Drone-racing clubs and their pilots fly small camera-guided quadcopters through tight gates, crash them weekly, and pay for and do the repairs themselves. They need a bare frame kit for an FPV racing drone. They add their own motors, propellers, boards, camera, radio and battery.

A broken arm must be changed at the track with pocket tools, leaving the boards and camera in place. The frame should be narrow and light. It flies outdoors and lands in damp grass. It is a cheap product, and spares must be cheap too. Sales are about 2,000 kits a year.

| Need | Target or limit |
|---|---|
| Class | 140 class, 3-inch (76.2 mm) propellers |
| Size without propellers | at most 160 × 125 × 50 mm |
| Mass with fasteners | target 43 g, limit 55 g |
| Equipment carried | 200 g |
| Thrust | 4 N peak per motor |
| One-arm landing | 25 N at the arm's tip, up or sideways |
| Firm hand on an arm's tip | 50 N, up or down, no lasting damage |
| Crash knock | 25 N on the camera from ahead, or down on the middle of the top |
| Arm vibration | above 200 Hz with 17 g of motor and propeller |
| Motors | four M2 threads on a 12 mm circle, screws at most 2.5 mm deep; 6 mm shaft clip underneath |
| Boards | 27 mm square, M2 holes 20 × 20 mm, stack 25 mm high |
| Camera | 19 mm micro size, M2 side screws, tilt 0 to 40° |
| Video antenna | SMA bulkhead, 1/4-36 thread |

## Design

**What a crash asks of the frame**

Flight is the easy case: 4 N at each motor. The hard case is 50 N from a hand on an arm's tip. The tip stands 17 mm beyond the motor axis, so that the arm meets the ground before the motor does. That puts the load 61.4 mm from the outer clamp screw, and the moment there is 50 × 61.4 = 3,070 N mm. A one-arm landing gives half of that.

**Fitting 3-inch propellers round a camera**

The propellers must clear each other and the camera's supports. I put the motors on a 147 mm diagonal, 38° off the fore-and-aft line: 115.8 mm apart lengthwise and 90.5 mm across. Neighbouring discs stay at least 14.3 mm apart, and each front one clears the nearest camera plate by 2.0 mm. A diagonal of exactly 140 mm at the same angle would put the front discs 1.2 mm into those plates.

A true X at 140 mm would also clear. It would sweep 175 mm across with its propellers, against 167 mm here. I take the longer, narrower X for the gates.

**Four loose arms in a sandwich**

A one-piece frame has the fewest parts and no joints, but one broken arm scraps all of it. Here four separate arms lie between a bottom and a middle plate, each held by two M3 screws from below. The outer screw runs into a post that carries the top plate. The inner one runs into a steel press nut in the middle plate.

The two screws stand 7.6 mm apart along the arm. If they alone took the moment, the inner one would pull with 3,070 / 7.6 = 400 N and the outer one with 50 N more. Tightened to 0.5 N m, each clamps with about 0.5 / (0.2 × 0.003) = 830 N.

Each root ends in two prongs, 3.3 mm wide, that butt against the neighbouring arms with 0.1 mm of play. They set the arm's angle and share a sideways blow. Between the prongs is an open fork for the head of a board screw. With its two screws out, the arm therefore slides away past the board screws and the camera plate.

**Arm material, and the weight it costs**

Phenolic laminate is cheap and light, but breaks at about 100 MPa. At the post hole the section modulus is about 11.6 mm³, so a phenolic arm of this shape would snap at 100 × 11.6 / 61.4 = 19 N. Carbon-fibre laminate is strong enough and would be lighter. I choose aluminium 7075-T6 because it costs less as plate, cuts without abrasive dust, and bends visibly before it breaks.

The arm is 4 mm thick with a 7.2 mm shank. At 50 N the post hole sees 3,070 / 11.6 = 265 MPa, and the metal yields at 500 MPa. A pocket underneath takes about 2 g out of each arm; without it the frame would weigh about 61 g and break the limit. The pocket narrows towards the root as the moment grows. I estimate a local peak of 330 MPa at its end.

At the motor screws the pocket is 2.1 mm deep and leaves a 1.9 mm seat. An M2 × 4 screw then enters the motor by 2.1 mm, and its head lies inside the pocket. The price is that the arms are handed: two left-front and right-rear, two of the other hand. A spare fits only two corners.

**Plates: metal where the moment goes**

All plates are 1.5 mm thick. The middle plate carries the larger share of the arms' moment round its X-shaped window, about 95 MPa by estimate. This plate is therefore aluminium 6061-T6, which yields at 275 MPa and also takes the nuts' knurls.

The bottom, top and camera plates are phenolic laminate. It has about half the density of aluminium and lets radio waves through round the antenna.

**Holding the camera without more screws**

Two upright plates, 19.4 mm apart, stand on the bottom plate and pass through a notch in the middle one. Tabs enter slots above and below. The shoulders are 35.5 mm apart in an opening of 35.4 mm, so the four top screws spring the outer plates over them and clamp them.

That 0.1 mm survives only if no raw sheet thickness enters the height. The arms are therefore faced to 4 mm, the posts stand in faced seats 0.1 mm deep, and the posts are cut to 30 mm. The nip then stays between 0 and 0.2 mm.

**Making 2,000 kits a year**

The arms are milled from plate: faced, pocketed, routed and chamfered. The flat plates are drilled and routed from sheet, each in one set-up, with no press tools to pay off. Routing leaves round inside corners, so the tabs and slots have reliefs. The posts are turned from 5 mm bar, drilled and tapped. Aluminium pieces are anodised. The battery pads are knife-cut from self-adhesive rubber sheet. Bought parts are four press nuts and twelve ISO 7380 M3 screws: 6, 8 and 12 mm long, all with a 2 mm key.

**Wires, battery and ties**

Motor wires run along the arms, whose edges are chamfered 0.6 mm to spare the insulation. The board screws go in from below through 4.4 mm holes in the bottom plate. The battery straps underneath, round the 31 mm waist. The steel screw heads stand 1.65 mm proud there, and in a crash a bare one can pierce the battery and start a fire. A 3 mm pad under the bottom plate therefore holds the battery 1.35 mm clear of them. It is solid silicone rubber, since foam would crush down to the heads, and weighs 3.4 g. The outer screws lie beside it, and bays and holes leave the inner screws and the board screws within reach. Crash tests must still prove it before release. The top plate has tie holes for the radio and a 6.5 mm antenna hole.

**Assembly and repair**

The outer screws stand heads down in a nest. The bottom plate, arms and middle plate, with its nuts already pressed in, drop over them, and the posts run down to shut the stack. Turned over, it gets its inner screws, and the battery pad is stuck on. The camera plates and top plate follow. All screws get medium thread locker.

To change an arm, the pilot takes off the battery, frees the motor and its wires, and undoes two screws.

**Check against the brief**

- Class: met. The diagonal is 147 mm; "140" names the class.
- Size: met, at about 143 × 113 × 43 mm of the 160 × 125 × 50 mm allowed.
- Mass: the 43 g target is missed and the 55 g limit met. Arms 21.4, plates 14.7, posts 4.4, fasteners 9 and the battery pad 3.4 make about 52.9 g. Carbon arms and a carbon middle plate would win some of that back. Will the clubs fly the heavier frame, or pay for carbon?
- Equipment and thrust: met. 4 N × 44.4 mm / 11.6 mm³ is 15 MPa in the arm, where 7075-T6 bears about 160 MPa in fatigue, and four motors lift 16 N against about 2.5 N of weight.
- Landing, 25 N: to be tested. The arm sees about 130 MPa at the post hole and an estimated 165 MPa at the pocket's end; I estimate up to 25 MPa in the bottom plate. Sideways the shank sees only about 50 MPa, but the load on the prongs and screws is still to be worked out.
- Hand, 50 N: to be tested. The arms hold. The bottom plate is the weak spot, at an estimated 40 to 50 MPa. Phenolic bears 100 MPa briefly but only about 50 MPa for good, so a lasting load leaves no margin. If the plate doesn't spring back, it must be thicker.
- Knock on the top: to be tested. 25 × 46.4 / 4 = 290 N mm on a section 22 mm wide gives only about 35 MPa. But the screws already press the phenolic onto each post's 6.4 mm² end with 830 / 6.4 = 130 MPa, so it may creep there and the screws lose grip. If they do, the top screws need a lower torque.
- Knock on the camera: met. The plate's foot takes 8.1 N, and 8.1 × 12.4 mm / 19.8 mm³ is about 5 MPa at its waist, against the 100 MPa that breaks phenolic.
- Vibration: to be tested. With the clamp's give I estimate 42 N/mm at the motor, and √(42,000 / 0.017) / 2π is about 250 Hz.
- Motors: met. The screws enter 2.1 mm, or about 2.4 mm at the limits of screw and seat, and the clip turns in a 6.8 mm hole.
- Boards: met, with 30 mm between the posts for 27 mm boards, and 29.9 mm of height for 25 mm of stack and 2 mm of spacers. The lowest board needs spacers of at least 2 mm, since its corners reach over the press nuts.
- Camera tilt: met, for bodies that reach up to 6 mm ahead of their screws. The corner of a square one swings at √(6² + 9.5²) = 11.2 mm, and the pivot holes lie 11.4 mm below the top plate. With the holes 1 mm higher, even a body reaching 5 mm ahead would meet the top plate at about 15°.
- Antenna: met. The 6.5 mm hole passes the 6.35 mm thread.
- Arm change: to be tested. It takes two screws and one key for the frame, but the round posts have no flats and may turn with their screws. If they do, flats for a small spanner must be added. Pilots must carry two kinds of spare.
- Damp grass: to be tested. The aluminium is anodised, but the blackened steel screws can rust in time, and the battery pad's adhesive may lift. Failure here calls for stainless screws and nuts, or another adhesive.
- Cost: not costed. Milling the arms is the likely largest item. The kit and a spare arm must both be priced before release.

design.py (build123d, millimetres) builds the pieces and their assembly, and ends with product, the parts list, where each made piece names the folder of its shop programs. Its other words: bodies: what moves as one, the first standing still; joins: how the copies of a body hold; order: each copy with the way it comes from, and how far; carries: the load of its use; yearly: how many are made in a year; spec: the ratings, loads, sizes and flows of such a product; tools: tool points with their payload.

FILE: design.py
"""Frame kit for a 3-inch FPV racing quadcopter: stretched X, four separate arms, nose toward +X.

Sold bare: motors, propellers, boards, camera and battery are the buyer's, so it has no drive and no wiring.
"""
import math

from build123d import *


# Sheets
ARM_MATERIAL = "aluminium 7075-T6"
MIDDLE_MATERIAL = "aluminium 6061-T6"
LAMINATE = "phenolic laminate"
PLATE_T = 1.5
ARM_T = 4

# Fasteners: ISO 7380 M3 button screws, holes to ISO 273 fine
THREAD, PITCH = 3, 0.5
M3_HOLE, M2_HOLE = 3.2, 2.2
HEAD_D, HEAD_H, HEAD_RIM, HEAD_FLAT, HEAD_DOME = 5.7, 1.65, 0.3, 2.8, 2.2
KEY_AF, KEY_DEPTH = 2, 1.1
TOP_SCREW, POST_SCREW = 6, 12  # 1.5 and 1.7 diameters into the posts
NUT_SCREW = 8  # ends inside its nut, with 2.4 of steel thread: the height of an ISO 4032 nut
LEAD_IN = 0.3  # on the arms' clamp holes, slots, tabs, threads and the nuts' shanks
NUT_D, NUT_H, NUT_EDGE = 5.4, 1.8, 0.2
NUT_SHANK_H = 1.4
KNURL_ROOT, KNURL_D, KNURL_TEETH = 4.1, 4.4, 24  # straight knurl that cuts its own grooves in the seat
NUT_SEAT, SEAT_EDGE = 4.2, 0.1  # the edge is only broken, so that the nut's flange keeps its bearing face

# Layout
WHEELBASE = 147  # motor diagonal; the frame is sold as the "140" size
ARM_ANGLE = 38
MOTOR_X = WHEELBASE / 2 * math.cos(math.radians(ARM_ANGLE))
MOTOR_Y = WHEELBASE / 2 * math.sin(math.radians(ARM_ANGLE))
POST_X, POST_Y = 23.2, 17.5
NUT_PITCH = 30.5
BOARD_PITCH = 20  # 20 x 20 M2 flight controller standard

# Post
POST_MATERIAL = "aluminium 6061-T6"
POST_D, POST_H, POST_EDGE = 5, 30, 0.2
POST_THREAD_DEPTH = 7  # at each end of a bore that runs right through
POST_SEAT_D, POST_SEAT_DEPTH = 5.2, 0.1  # faced to a height over the middle plate's underside, so that the sheet's +-0.1 doesn't reach the top plate

# Levels: the underside of each layer; the frame stands on its battery pad
BATTERY_PAD_T = 3  # keeps the battery 1.35 clear of the screw heads
BOTTOM_Z = BATTERY_PAD_T
ARM_Z = BOTTOM_Z + PLATE_T
MIDDLE_Z = ARM_Z + ARM_T
NUT_Z = MIDDLE_Z + PLATE_T
POST_Z = NUT_Z - POST_SEAT_DEPTH
TOP_Z = POST_Z + POST_H

# Outlines are lists of corners: (x, y, radius).
# The flank that the arm roots and both clamp plates share, from the waist out to the lobe round the nut
WAIST_Y = 15.5
FLANK = [(5.6, WAIST_Y, 30), (11.8, 17.4, 3), (14.2, 19.8, 4)]
LUG = [(17.6, 19.9, 5), (POST_X, 21.6, 5)]
LUG_TIP = (29.7, 18, 0.7)
NOTCH_X = 13.3  # the floor of the notch between two arms, at the front and at the rear
NOTCH = (NOTCH_X, 6.8, 10)

# Arm; the pad's corners are measured from the motor, along and across the shank
ARM_W, ARM_EDGE = 7.2, 0.6
SHANK_ANGLE = math.degrees(math.atan2(MOTOR_Y - POST_Y, MOTOR_X - POST_X))
PAD = [(17, 0.9, 0.9), (10.4, 2.6, 10), (5.4, 8.6, 3.6), (0, 6.7, 5), (-5, 8.6, 3.6), (-10.6, ARM_W / 2, 10)]
MOTOR_CIRCLE = 12  # four M2 on 12 mm: the standard of 1306 and 1407 motors
MOTOR_BORE = 6.8
ROOT_SEAM = 0.1  # play between neighbouring roots
BOARD_HEAD_ROOM = 4.4  # fork in the root and hole in the bottom plate, for the 3.8 head of an M2 board screw
PRONG_W = 3.3  # the fork's two prongs, which butt against the neighbours and so clock the arm
ROOT_CORNER, FORK_R, OUTER_BLEND, INNER_BLEND = 0.8, 2, 20, 8
CORE_D = 9  # lightening hole in the bottom plate
# The pocket in the underside brings the arm near a carbon one's mass, narrows as the moment grows, and hides the motor screws' heads
POCKET = [(11, 0, 1.8), (5, 7.2, 2.4), (0, 5.4, 6), (-4.7, 7.2, 2.4), (-10.1, 2.4, 11), (-37, 1.9, 1.8)]
POCKET_DEPTH = 2.1  # seats for ISO 4762 M2 x 4 motor screws, which must stop short of the windings
CHANNEL, CHANNEL_DEPTH = [(8, 2, 1.8), *POCKET[-2:]], 2.9  # the pocket is deeper along the shank and between those seats

# Camera plates
CAMERA_GAP = 19.4  # 19 mm micro camera standard; its two M2 pivot screws draw the plates in on it and hold its tilt
CAMERA_Y = (CAMERA_GAP + PLATE_T) / 2
# The shoulders stand taller than their opening: the top screws spring the top and bottom plates over them, with about 30 N on each.
# No raw sheet is in that height: arm +-0.02, post seat +-0.03, post +-0.02 and shoulders +-0.03 keep the nip between 0 and 0.2.
NIP = 0.1
CAMERA_Z = ARM_Z - NIP / 2
CAMERA_H = TOP_Z - ARM_Z + NIP
PIVOT = (32.7, CAMERA_H - 11.5)  # a square body that reaches 6 ahead of its screws swings at 11.2, and so clears the top plate at any tilt
TOP_TAB, TAB_H = (28.1, 3.8), 1.4  # middle and length
FOOT_TAB = (28.5, 5.4)  # longer, so that its slot's flanks keep the plate from swivelling
TAB_END_PLAY, TAB_SIDE_PLAY = 0.1, 0.15  # the side play takes a sheet 0.1 over size in a slot 0.05 under
TAB_RELIEF, SLOT_RELIEF = 1, 0.6  # radii that clear the cutter's corners
CAMERA_FRONT = [(35.9, 0, 0.5), (35.9, 3.2, 3), (33.9, 6.4, 3), (33.9, 12.4, 3), (36.7, 15.6, 4), (36.7, 26.4, 3.5),
                (33.9, 28.4, 2.5), (34.9, CAMERA_H, 0.8)]
CAMERA_REAR = [(21.9, CAMERA_H, 0.8), (21.9, 24, 3), (25, 20.5, 4), (25, 10, 4), (22.6, 5, 3), (22.6, 0, 0.5)]

# Middle plate
LUG_INNER = (25.4, 13.1, 10)
CROSS_WAIST = (0, 1.6, 1.5)
CROSS_SPOKE = [(2.8, 0.7, 0.5), (9.2, 4.3, 0.6), (8.6, 5.6, 0.6), (2.4, 3.3, 2)]

# Bottom plate
NOSE = [(45.6, 0, 9.5), (35.6, 12.2, 8), (26.2, 14.6, 1.3)]
TAIL = [(-28.6, 18.6, 1), (-30.7, 14.8, 0.7), (-21, 8.5, 10)]
NOSE_SLOT_AT, NOSE_SLOT, NOSE_SLOT_ANGLE = (35.4, 3.8), (9, 1.8), -28

# Battery pad, stuck under the bottom plate between the outer screws' heads
BATTERY_PAD_MATERIAL = "silicone rubber"  # solid: foam would crush down to the heads
BATTERY_PAD = [(25.4, 14, 2), (-27.5, 14, 0.8), (-20, 9, 8)]
SCREW_BAY_D, BOARD_KEY_D, BATTERY_PAD_CORE_D = 7.2, 5, 18  # room round the inner screws' heads, for the board screws, and to save weight

# Top plate
TOP_FRONT = [(31.3, 0, 2), (33.8, 6, 2), (38.2, 6.9, 0.4), (38.2, 8, 0.4), (35, 11, 8), (30.6, 13, 8), (25.4, 22.2, 3.7)]
TOP_WAIST = (0, 10, 37)
TOP_REAR = [(-27, 23.2, 3.7), (-27, 14.6, 3), (-23.2, 7.6, 1.5), (-31, 7, 3), (-33.4, 2.4, 0.6), (-28.3, 2.2, 2)]
ANTENNA_X, ANTENNA_D = -22.4, 6.5  # panel hole for an SMA or RP-SMA bulkhead, 1/4-36 UNS
TIE_D, TIE_PITCH, TIE_COUNT = 2.5, 5, 3
TIE_ROWS = [(-14.2, 5.5), (-3.7, 10.3)]  # the middle of each row
TAIL_HOLE = (-27.2, 4.4)
TIE_SLOT_AT, TIE_SLOT, TIE_SLOT_ANGLE = (-14.6, 12.9), (3.5, 2), -20
DIAMOND = [(18.6, 0, 0.7), (10.3, 4.8, 1.5), (0, 0, 0.7)]
FEATHER = [(9.8, 10.4, 0.6), (21.6, 1.5, 3), (29.6, 1.8, 0.6), (21.4, 8.7, 4)]


def flip_x(corners):
    """The corners that carry an outline on beyond the Y axis."""
    return [(-x, y, r) for x, y, r in reversed(corners) if x]


def flip_y(corners):
    """The corners that carry an outline on beyond the X axis."""
    return [(x, -y, r) for x, y, r in reversed(corners) if y]


def both_sides(half):
    return half + flip_y(half)


CROSS = both_sides([*CROSS_SPOKE, CROSS_WAIST, *flip_x(CROSS_SPOKE)])
TOP_WINDOWS = {"diamond": both_sides(DIAMOND), "left feather": FEATHER, "right feather": flip_y(FEATHER)}


def on_arm(x, y):
    """A place in the frame, measured from the front left motor along and across its arm."""
    place = Vector(x - MOTOR_X, y - MOTOR_Y).rotate(Axis.Z, -SHANK_ANGLE)
    return place.X, place.Y


def shank_corner(x, side, radius):
    """The corner where an edge of the shank (1 outer, -1 inner) reaches x."""
    slope = math.radians(SHANK_ANGLE)
    return x, POST_Y + (x - POST_X) * math.tan(slope) + side * ARM_W / 2 / math.cos(slope), radius


def rounded(corners):
    with BuildSketch(mode=Mode.PRIVATE) as sketch:
        with BuildLine():
            FilletPolyline([c[:2] for c in corners], radius=[c[2] for c in corners], close=True)
        make_face()
    return sketch.sketch


def tab_slots(x, tab_length):
    """The two slots for the camera plates' upper or lower tabs, with relieved corners."""
    length, width = tab_length + TAB_END_PLAY, PLATE_T + TAB_SIDE_PLAY
    with BuildSketch(mode=Mode.PRIVATE) as sketch:
        with Locations((x, CAMERA_Y), (x, -CAMERA_Y)):
            Rectangle(length, width)
            with GridLocations(length - 2 * SLOT_RELIEF, width, 2, 2):
                Circle(SLOT_RELIEF)
    return sketch.sketch


def make_arm():
    """Front left and rear right. Origin under the motor, X along the shank."""
    seam, crotch = ROOT_SEAM / 2, (BOARD_PITCH + BOARD_HEAD_ROOM) / 2
    fork = [(seam, WAIST_Y - PRONG_W, ROOT_CORNER), (NOTCH_X, crotch, FORK_R), (NOTCH_X - PRONG_W, seam, ROOT_CORNER)]
    root = [shank_corner(POST_X, 1, OUTER_BLEND), LUG[0], *reversed(FLANK), (seam, WAIST_Y, ROOT_CORNER), *fork,
            (NOTCH_X, seam, ROOT_CORNER), shank_corner(NOTCH_X, -1, INNER_BLEND)]
    with BuildPart() as arm:
        with BuildSketch():
            add(rounded([*[(*on_arm(x, y), r) for x, y, r in root], *flip_y(PAD), *PAD]))
        extrude(amount=ARM_T)
        chamfer(arm.edges().filter_by(Plane.XY), ARM_EDGE)
        with BuildSketch():
            add(rounded(both_sides(POCKET)))
        extrude(amount=POCKET_DEPTH, mode=Mode.SUBTRACT)
        with BuildSketch():
            add(rounded(both_sides(CHANNEL)))
        extrude(amount=CHANNEL_DEPTH, mode=Mode.SUBTRACT)
        Hole(MOTOR_BORE / 2)
        with PolarLocations(MOTOR_CIRCLE / 2, 4, start_angle=45):
            Hole(M2_HOLE / 2)
        with Locations(on_arm(POST_X, POST_Y), on_arm(NUT_PITCH / 2, NUT_PITCH / 2)):
            Hole(M3_HOLE / 2)
        chamfer(arm.edges(Select.LAST).filter_by(GeomType.CIRCLE), LEAD_IN)
    return arm.part


def make_mirrored_arm():
    """Front right and rear left: the other hand, with its pocket also underneath."""
    shape = make_arm()
    with BuildPart() as arm:
        mirror(shape, about=Plane.XZ)
    return arm.part


def make_bottom_plate():
    with BuildPart() as plate:
        with BuildSketch():
            add(rounded(both_sides([*NOSE, LUG_TIP, *reversed(flip_x(FLANK + LUG) + FLANK + LUG), *TAIL])))
            for side in (1, -1):
                with Locations((NOSE_SLOT_AT[0], side * NOSE_SLOT_AT[1])):
                    SlotOverall(*NOSE_SLOT, rotation=side * NOSE_SLOT_ANGLE, mode=Mode.SUBTRACT)
        extrude(amount=PLATE_T)
        with GridLocations(2 * POST_X, 2 * POST_Y, 2, 2):
            Hole(M3_HOLE / 2)
        with GridLocations(NUT_PITCH, NUT_PITCH, 2, 2):
            Hole(M3_HOLE / 2)
        with GridLocations(BOARD_PITCH, BOARD_PITCH, 2, 2):
            Hole(BOARD_HEAD_ROOM / 2)  # the board screws and their key pass here
        Hole(CORE_D / 2)
        extrude(tab_slots(*FOOT_TAB), amount=PLATE_T, mode=Mode.SUBTRACT)
        chamfer(plate.edges(Select.LAST).group_by(Axis.Z)[-1], LEAD_IN)
    return plate.part


def make_battery_pad():
    with BuildPart() as pad:
        with BuildSketch():
            add(rounded(both_sides(BATTERY_PAD)))
        extrude(amount=BATTERY_PAD_T)
        with GridLocations(NUT_PITCH, NUT_PITCH, 2, 2):
            Hole(SCREW_BAY_D / 2)
        with GridLocations(BOARD_PITCH, BOARD_PITCH, 2, 2):
            Hole(BOARD_KEY_D / 2)
        Hole(BATTERY_PAD_CORE_D / 2)
    return pad.part


def make_middle_plate():
    quarter = [NOTCH, LUG_INNER, LUG_TIP, *reversed(FLANK + LUG)]
    with BuildPart() as plate:
        with BuildSketch():
            add(rounded(both_sides(quarter + flip_x(quarter))))
            add(rounded(CROSS), mode=Mode.SUBTRACT)
        extrude(amount=PLATE_T)
        with Locations((0, 0, PLATE_T)), GridLocations(2 * POST_X, 2 * POST_Y, 2, 2):
            CounterBoreHole(M3_HOLE / 2, POST_SEAT_D / 2, POST_SEAT_DEPTH)
        with GridLocations(BOARD_PITCH, BOARD_PITCH, 2, 2):
            Hole(M2_HOLE / 2)
        with Locations((0, 0, PLATE_T)), GridLocations(NUT_PITCH, NUT_PITCH, 2, 2):
            CounterSinkHole(NUT_SEAT / 2, NUT_SEAT / 2 + SEAT_EDGE, counter_sink_angle=90)
    return plate.part


def make_top_plate():
    with BuildPart() as plate:
        with BuildSketch():
            add(rounded(both_sides([*TOP_FRONT, TOP_WAIST, *TOP_REAR])))
            for window in TOP_WINDOWS.values():
                add(rounded(window), mode=Mode.SUBTRACT)
            for side in (1, -1):
                with Locations((TIE_SLOT_AT[0], side * TIE_SLOT_AT[1])):
                    SlotOverall(*TIE_SLOT, rotation=side * TIE_SLOT_ANGLE, mode=Mode.SUBTRACT)
        extrude(amount=PLATE_T)
        with GridLocations(2 * POST_X, 2 * POST_Y, 2, 2):
            Hole(M3_HOLE / 2)
        with Locations((ANTENNA_X, 0)):
            Hole(ANTENNA_D / 2)
        for x, y in TIE_ROWS:
            with Locations((x, 0)), GridLocations(TIE_PITCH, 2 * y, TIE_COUNT, 2):
                Hole(TIE_D / 2)
        with Locations((TAIL_HOLE[0], 0)), GridLocations(0, 2 * TAIL_HOLE[1], 1, 2):
            Hole(TIE_D / 2)
        extrude(tab_slots(*TOP_TAB), amount=PLATE_T, mode=Mode.SUBTRACT)
        chamfer(plate.edges(Select.LAST).group_by(Axis.Z)[0], LEAD_IN)
    return plate.part


def make_camera_plate():
    """Drawn flat: X as in the frame, Y up from the lower shoulder."""
    with BuildPart() as plate:
        with BuildSketch() as side:
            add(rounded(CAMERA_FRONT + CAMERA_REAR))
            for (x, length), shoulder in ((FOOT_TAB, 0), (TOP_TAB, CAMERA_H)):
                with Locations((x, shoulder)):
                    Rectangle(length, 2 * TAB_H)
                    with GridLocations(length + 2 * TAB_RELIEF, 0, 2, 1):
                        Circle(TAB_RELIEF, mode=Mode.SUBTRACT)
            levels = side.vertices().group_by(Axis.Y)
            chamfer(levels[0] + levels[-1], LEAD_IN)
        extrude(amount=PLATE_T)
        with Locations(PIVOT):
            Hole(M2_HOLE / 2)
    return plate.part


def make_post():
    core = (THREAD - PITCH) / 2
    with BuildPart() as post:
        Cylinder(POST_D / 2, POST_H, align=(Align.CENTER, Align.CENTER, Align.MIN))
        chamfer(post.edges().filter_by(GeomType.CIRCLE), POST_EDGE)
        with BuildSketch(Plane.XZ):  # the bore, tapped at each end
            with BuildLine():
                Polyline((0, 0), (THREAD / 2 + LEAD_IN, 0), (THREAD / 2, LEAD_IN), (THREAD / 2, POST_THREAD_DEPTH),
                         (core, POST_THREAD_DEPTH), (core, POST_H / 2), (0, POST_H / 2), close=True)
            make_face()
            mirror(about=Plane.XZ.offset(-POST_H / 2))
        revolve(axis=Axis.Z, mode=Mode.SUBTRACT)
    return post.part


def make_press_nut():
    """Bought: round M3 press nut for thin sheet, with a knurled shank."""
    with BuildPart() as nut:
        Cylinder(KNURL_D / 2, NUT_SHANK_H, align=(Align.CENTER, Align.CENTER, Align.MAX))
        chamfer(nut.edges().sort_by(Axis.Z)[0], LEAD_IN)
        with BuildSketch():
            with PolarLocations(KNURL_ROOT / 2, KNURL_TEETH):
                Rectangle(KNURL_D - KNURL_ROOT, KNURL_D - KNURL_ROOT, rotation=-45, align=Align.MIN)
        extrude(amount=-NUT_SHANK_H, mode=Mode.SUBTRACT)
        Cylinder(NUT_D / 2, NUT_H, align=(Align.CENTER, Align.CENTER, Align.MIN))
        chamfer(nut.edges().sort_by(Axis.Z)[-1], NUT_EDGE)
        with Locations((0, 0, NUT_H)):
            CounterSinkHole(THREAD / 2, THREAD / 2 + NUT_EDGE, counter_sink_angle=90)
    return nut.part


def make_screw(length):
    """Bought: ISO 7380 M3 button screw."""
    with BuildPart() as screw:
        with BuildSketch(Plane.XZ):
            with BuildLine():
                Polyline((HEAD_FLAT / 2, HEAD_H), (0, HEAD_H), (0, -length), (THREAD / 2 - LEAD_IN, -length),
                         (THREAD / 2, LEAD_IN - length), (THREAD / 2, 0), (HEAD_D / 2, 0), (HEAD_D / 2, HEAD_RIM))
                RadiusArc((HEAD_D / 2, HEAD_RIM), (HEAD_FLAT / 2, HEAD_H), -HEAD_DOME)
            make_face()
        revolve(axis=Axis.Z)
        with BuildSketch(Plane.XY.offset(HEAD_H)):
            RegularPolygon(KEY_AF / 2, 6, major_radius=False)
        extrude(amount=-KEY_DEPTH, mode=Mode.SUBTRACT)
    return screw.part


# Front left, front right, rear right, rear left
CORNERS = [(1, 1), (1, -1), (-1, -1), (-1, 1)]
POSTS = [(i * POST_X, j * POST_Y) for i, j in CORNERS]
NUTS = [(i * NUT_PITCH / 2, j * NUT_PITCH / 2) for i, j in CORNERS]
MOTORS = [(i * MOTOR_X, j * MOTOR_Y) for i, j in CORNERS]
TIP = Vector(MOTOR_X, MOTOR_Y) + Vector(PAD[0][0], 0).rotate(Axis.Z, SHANK_ANGLE)
TIPS = [(i * TIP.X, j * TIP.Y) for i, j in CORNERS]

if __name__ == "__main__":
    arm = Location((MOTOR_X, MOTOR_Y, 0), (0, 0, SHANK_ANGLE)) * make_arm()
    mirrored_arm = Location((MOTOR_X, -MOTOR_Y, 0), (0, 0, -SHANK_ANGLE)) * make_mirrored_arm()
    camera_plate, post, press_nut = make_camera_plate(), make_post(), make_press_nut()
    top_screw, nut_screw, post_screw = make_screw(TOP_SCREW), make_screw(NUT_SCREW), make_screw(POST_SCREW)
    assembly = Compound(children=[
        Location((0, 0, BOTTOM_Z)) * make_bottom_plate(),  # Bottom plate-1
        Location((0, 0, 0)) * make_battery_pad(),  # Battery pad-1
        Location((0, 0, ARM_Z)) * arm,  # Arm-1
        Location((0, 0, ARM_Z), (0, 0, 180)) * arm,  # Arm-2
        Location((0, 0, ARM_Z)) * mirrored_arm,  # Mirrored arm-1
        Location((0, 0, ARM_Z), (0, 0, 180)) * mirrored_arm,  # Mirrored arm-2
        Location((0, 0, MIDDLE_Z)) * make_middle_plate(),  # Middle plate-1
        *[Location((x, y, NUT_Z)) * press_nut for x, y in NUTS],  # Press nut
        *[Location((x, y, BOTTOM_Z), (180, 0, 0)) * nut_screw for x, y in NUTS],  # Inner arm screw
        *[Location((x, y, BOTTOM_Z), (180, 0, 0)) * post_screw for x, y in POSTS],  # Outer arm screw
        *[Location((x, y, POST_Z)) * post for x, y in POSTS],  # Post
        *[Location((0, side * CAMERA_Y + PLATE_T / 2, CAMERA_Z), (90, 0, 0)) * camera_plate for side in (1, -1)],  # Camera plate
        Location((0, 0, TOP_Z)) * make_top_plate(),  # Top plate-1
        *[Location((x, y, TOP_Z + PLATE_T)) * top_screw for x, y in POSTS],  # Top screw
    ])


def four(name):
    return [f"{name}-{n}" for n in (1, 2, 3, 4)]


SHEET = {"material": LAMINATE, "finish": "#202124 plastic"}
BLACK = "#202124 anodised aluminium"
ARMS = ["Arm-1", "Mirrored arm-1", "Arm-2", "Mirrored arm-2"]  # in the order of CORNERS
UP, DOWN = [0, 0, 1], [0, 0, -1]
ACROSS = list(Vector(0, 1).rotate(Axis.Z, SHANK_ANGLE))  # level, and square to the shanks of Arm-1 and Arm-2
THRUST = 4  # N, the peak of one motor with a 3-inch propeller
KNOCK = 25  # N, a landing at 10 g with 250 g all up
HAND = 50  # N, a firm hand on an arm's tip
PAYLOAD = 0.2  # kg of motors, boards, camera and battery

product = {
    "name": "FPV racing quadcopter frame, 140 class",
    "yearly": 2000,
    "pieces": {
        "Arm": {"folder": "arm", "material": ARM_MATERIAL, "finish": BLACK},
        "Mirrored arm": {"folder": "mirrored_arm", "material": ARM_MATERIAL, "finish": BLACK},
        "Bottom plate": {"folder": "bottom_plate", **SHEET},
        "Middle plate": {"folder": "middle_plate", "material": MIDDLE_MATERIAL, "finish": BLACK},
        "Top plate": {"folder": "top_plate", **SHEET},
        "Camera plate": {"folder": "camera_plate", **SHEET},
        "Battery pad": {"folder": "battery_pad", "material": BATTERY_PAD_MATERIAL, "finish": SHEET["finish"]},
        "Post": {"folder": "post", "material": POST_MATERIAL, "finish": "#ff5e14 anodised aluminium"},
        "Press nut": {"bought": "knurled press nut M3 for 1.5 mm sheet", "material": "steel", "finish": "blackened steel", "grams": 0.3,
                      "threads": [{"male": False, "d": THREAD, "pitch": PITCH, "from": [0, 0, NUT_H], "to": [0, 0, -NUT_SHANK_H]}]},
        "Inner arm screw": {"bought": f"ISO7380 M3x{NUT_SCREW}", "finish": "blackened steel"},
        "Outer arm screw": {"bought": f"ISO7380 M3x{POST_SCREW}", "finish": "blackened steel"},
        "Top screw": {"bought": f"ISO7380 M3x{TOP_SCREW}", "finish": "blackened steel"},
    },
    "bodies": {"frame": ["Bottom plate-1"]},
    "joins": [*[[nut, "Middle plate-1", "press"] for nut in four("Press nut")], ["Battery pad-1", "Bottom plate-1", "glue"]],
    # All twelve screws go in with medium thread locker, at 0.5 N m: 830 N each, and at most 130 MPa under a post's end.
    # The outer screws go first, as pins: they stand heads down on four 2 mm hexagon bits in a nest, which also has a rest under each motor pad.
    # Plates and arms drop over them, the butting prongs clock the arms, and the posts, run down from above, shut the stack.
    # Only then is it lifted and turned over for the inner screws and the self-adhesive battery pad.
    "order": [
        {"put": ["Bottom plate-1"]},
        {"put": four("Outer arm screw"), "from": DOWN, "travel": 16},  # the plate is lowered over the standing screws
        *[{"put": [arm], "from": UP, "travel": 11} for arm in ARMS],
        {"group": "nut plate", "steps": [{"put": ["Middle plate-1"]}, {"put": four("Press nut"), "from": UP, "travel": 5}]},
        {"put": ["@nut plate"], "from": UP, "travel": 16},
        {"put": four("Post"), "from": UP, "travel": 20},
        {"put": four("Inner arm screw"), "from": DOWN, "travel": 12},
        {"put": ["Battery pad-1"], "from": DOWN, "travel": 10},
        {"put": ["Camera plate-1", "Camera plate-2"], "from": UP, "travel": 40},
        {"put": ["Top plate-1"], "from": UP, "travel": 45},
        {"put": four("Top screw"), "from": UP, "travel": 55},
    ],
    "tools": [{"on": "Middle plate-1", "at": [0, 0, NUT_Z], "payload_kg": PAYLOAD}],
    "carries": [{"on": ["Middle plate-1"], "newtons": 4 * THRUST}],  # the body's share at full thrust is a little less
    "spec": {
        "grams": 43,
        "mates": [["Middle plate-1", f"holes {BOARD_PITCH}"], *[[arm, f"PCD {MOTOR_CIRCLE}"] for arm in ARMS[:2]]],
        "loads": [*[{"on": arm, "newtons": THRUST, "way": UP, "at": [x, y, MIDDLE_Z]} for arm, (x, y) in zip(ARMS, MOTORS)],
                  *[{"on": arm, "newtons": newtons, "way": way, "at": [x, y, ARM_Z + ARM_T / 2]}
                    for arm, (x, y), (newtons, way) in zip(ARMS, TIPS, [(HAND, UP), (HAND, DOWN), (KNOCK, ACROSS), (KNOCK, UP)])],
                  {"on": "Top plate-1", "newtons": KNOCK, "way": DOWN, "at": [ANTENNA_X / 2, 0, TOP_Z + PLATE_T]},
                  {"on": "Camera plate-1", "newtons": KNOCK, "way": [-1, 0, 0], "at": [PIVOT[0], CAMERA_Y, CAMERA_Z + PIVOT[1]]}],
    },
}
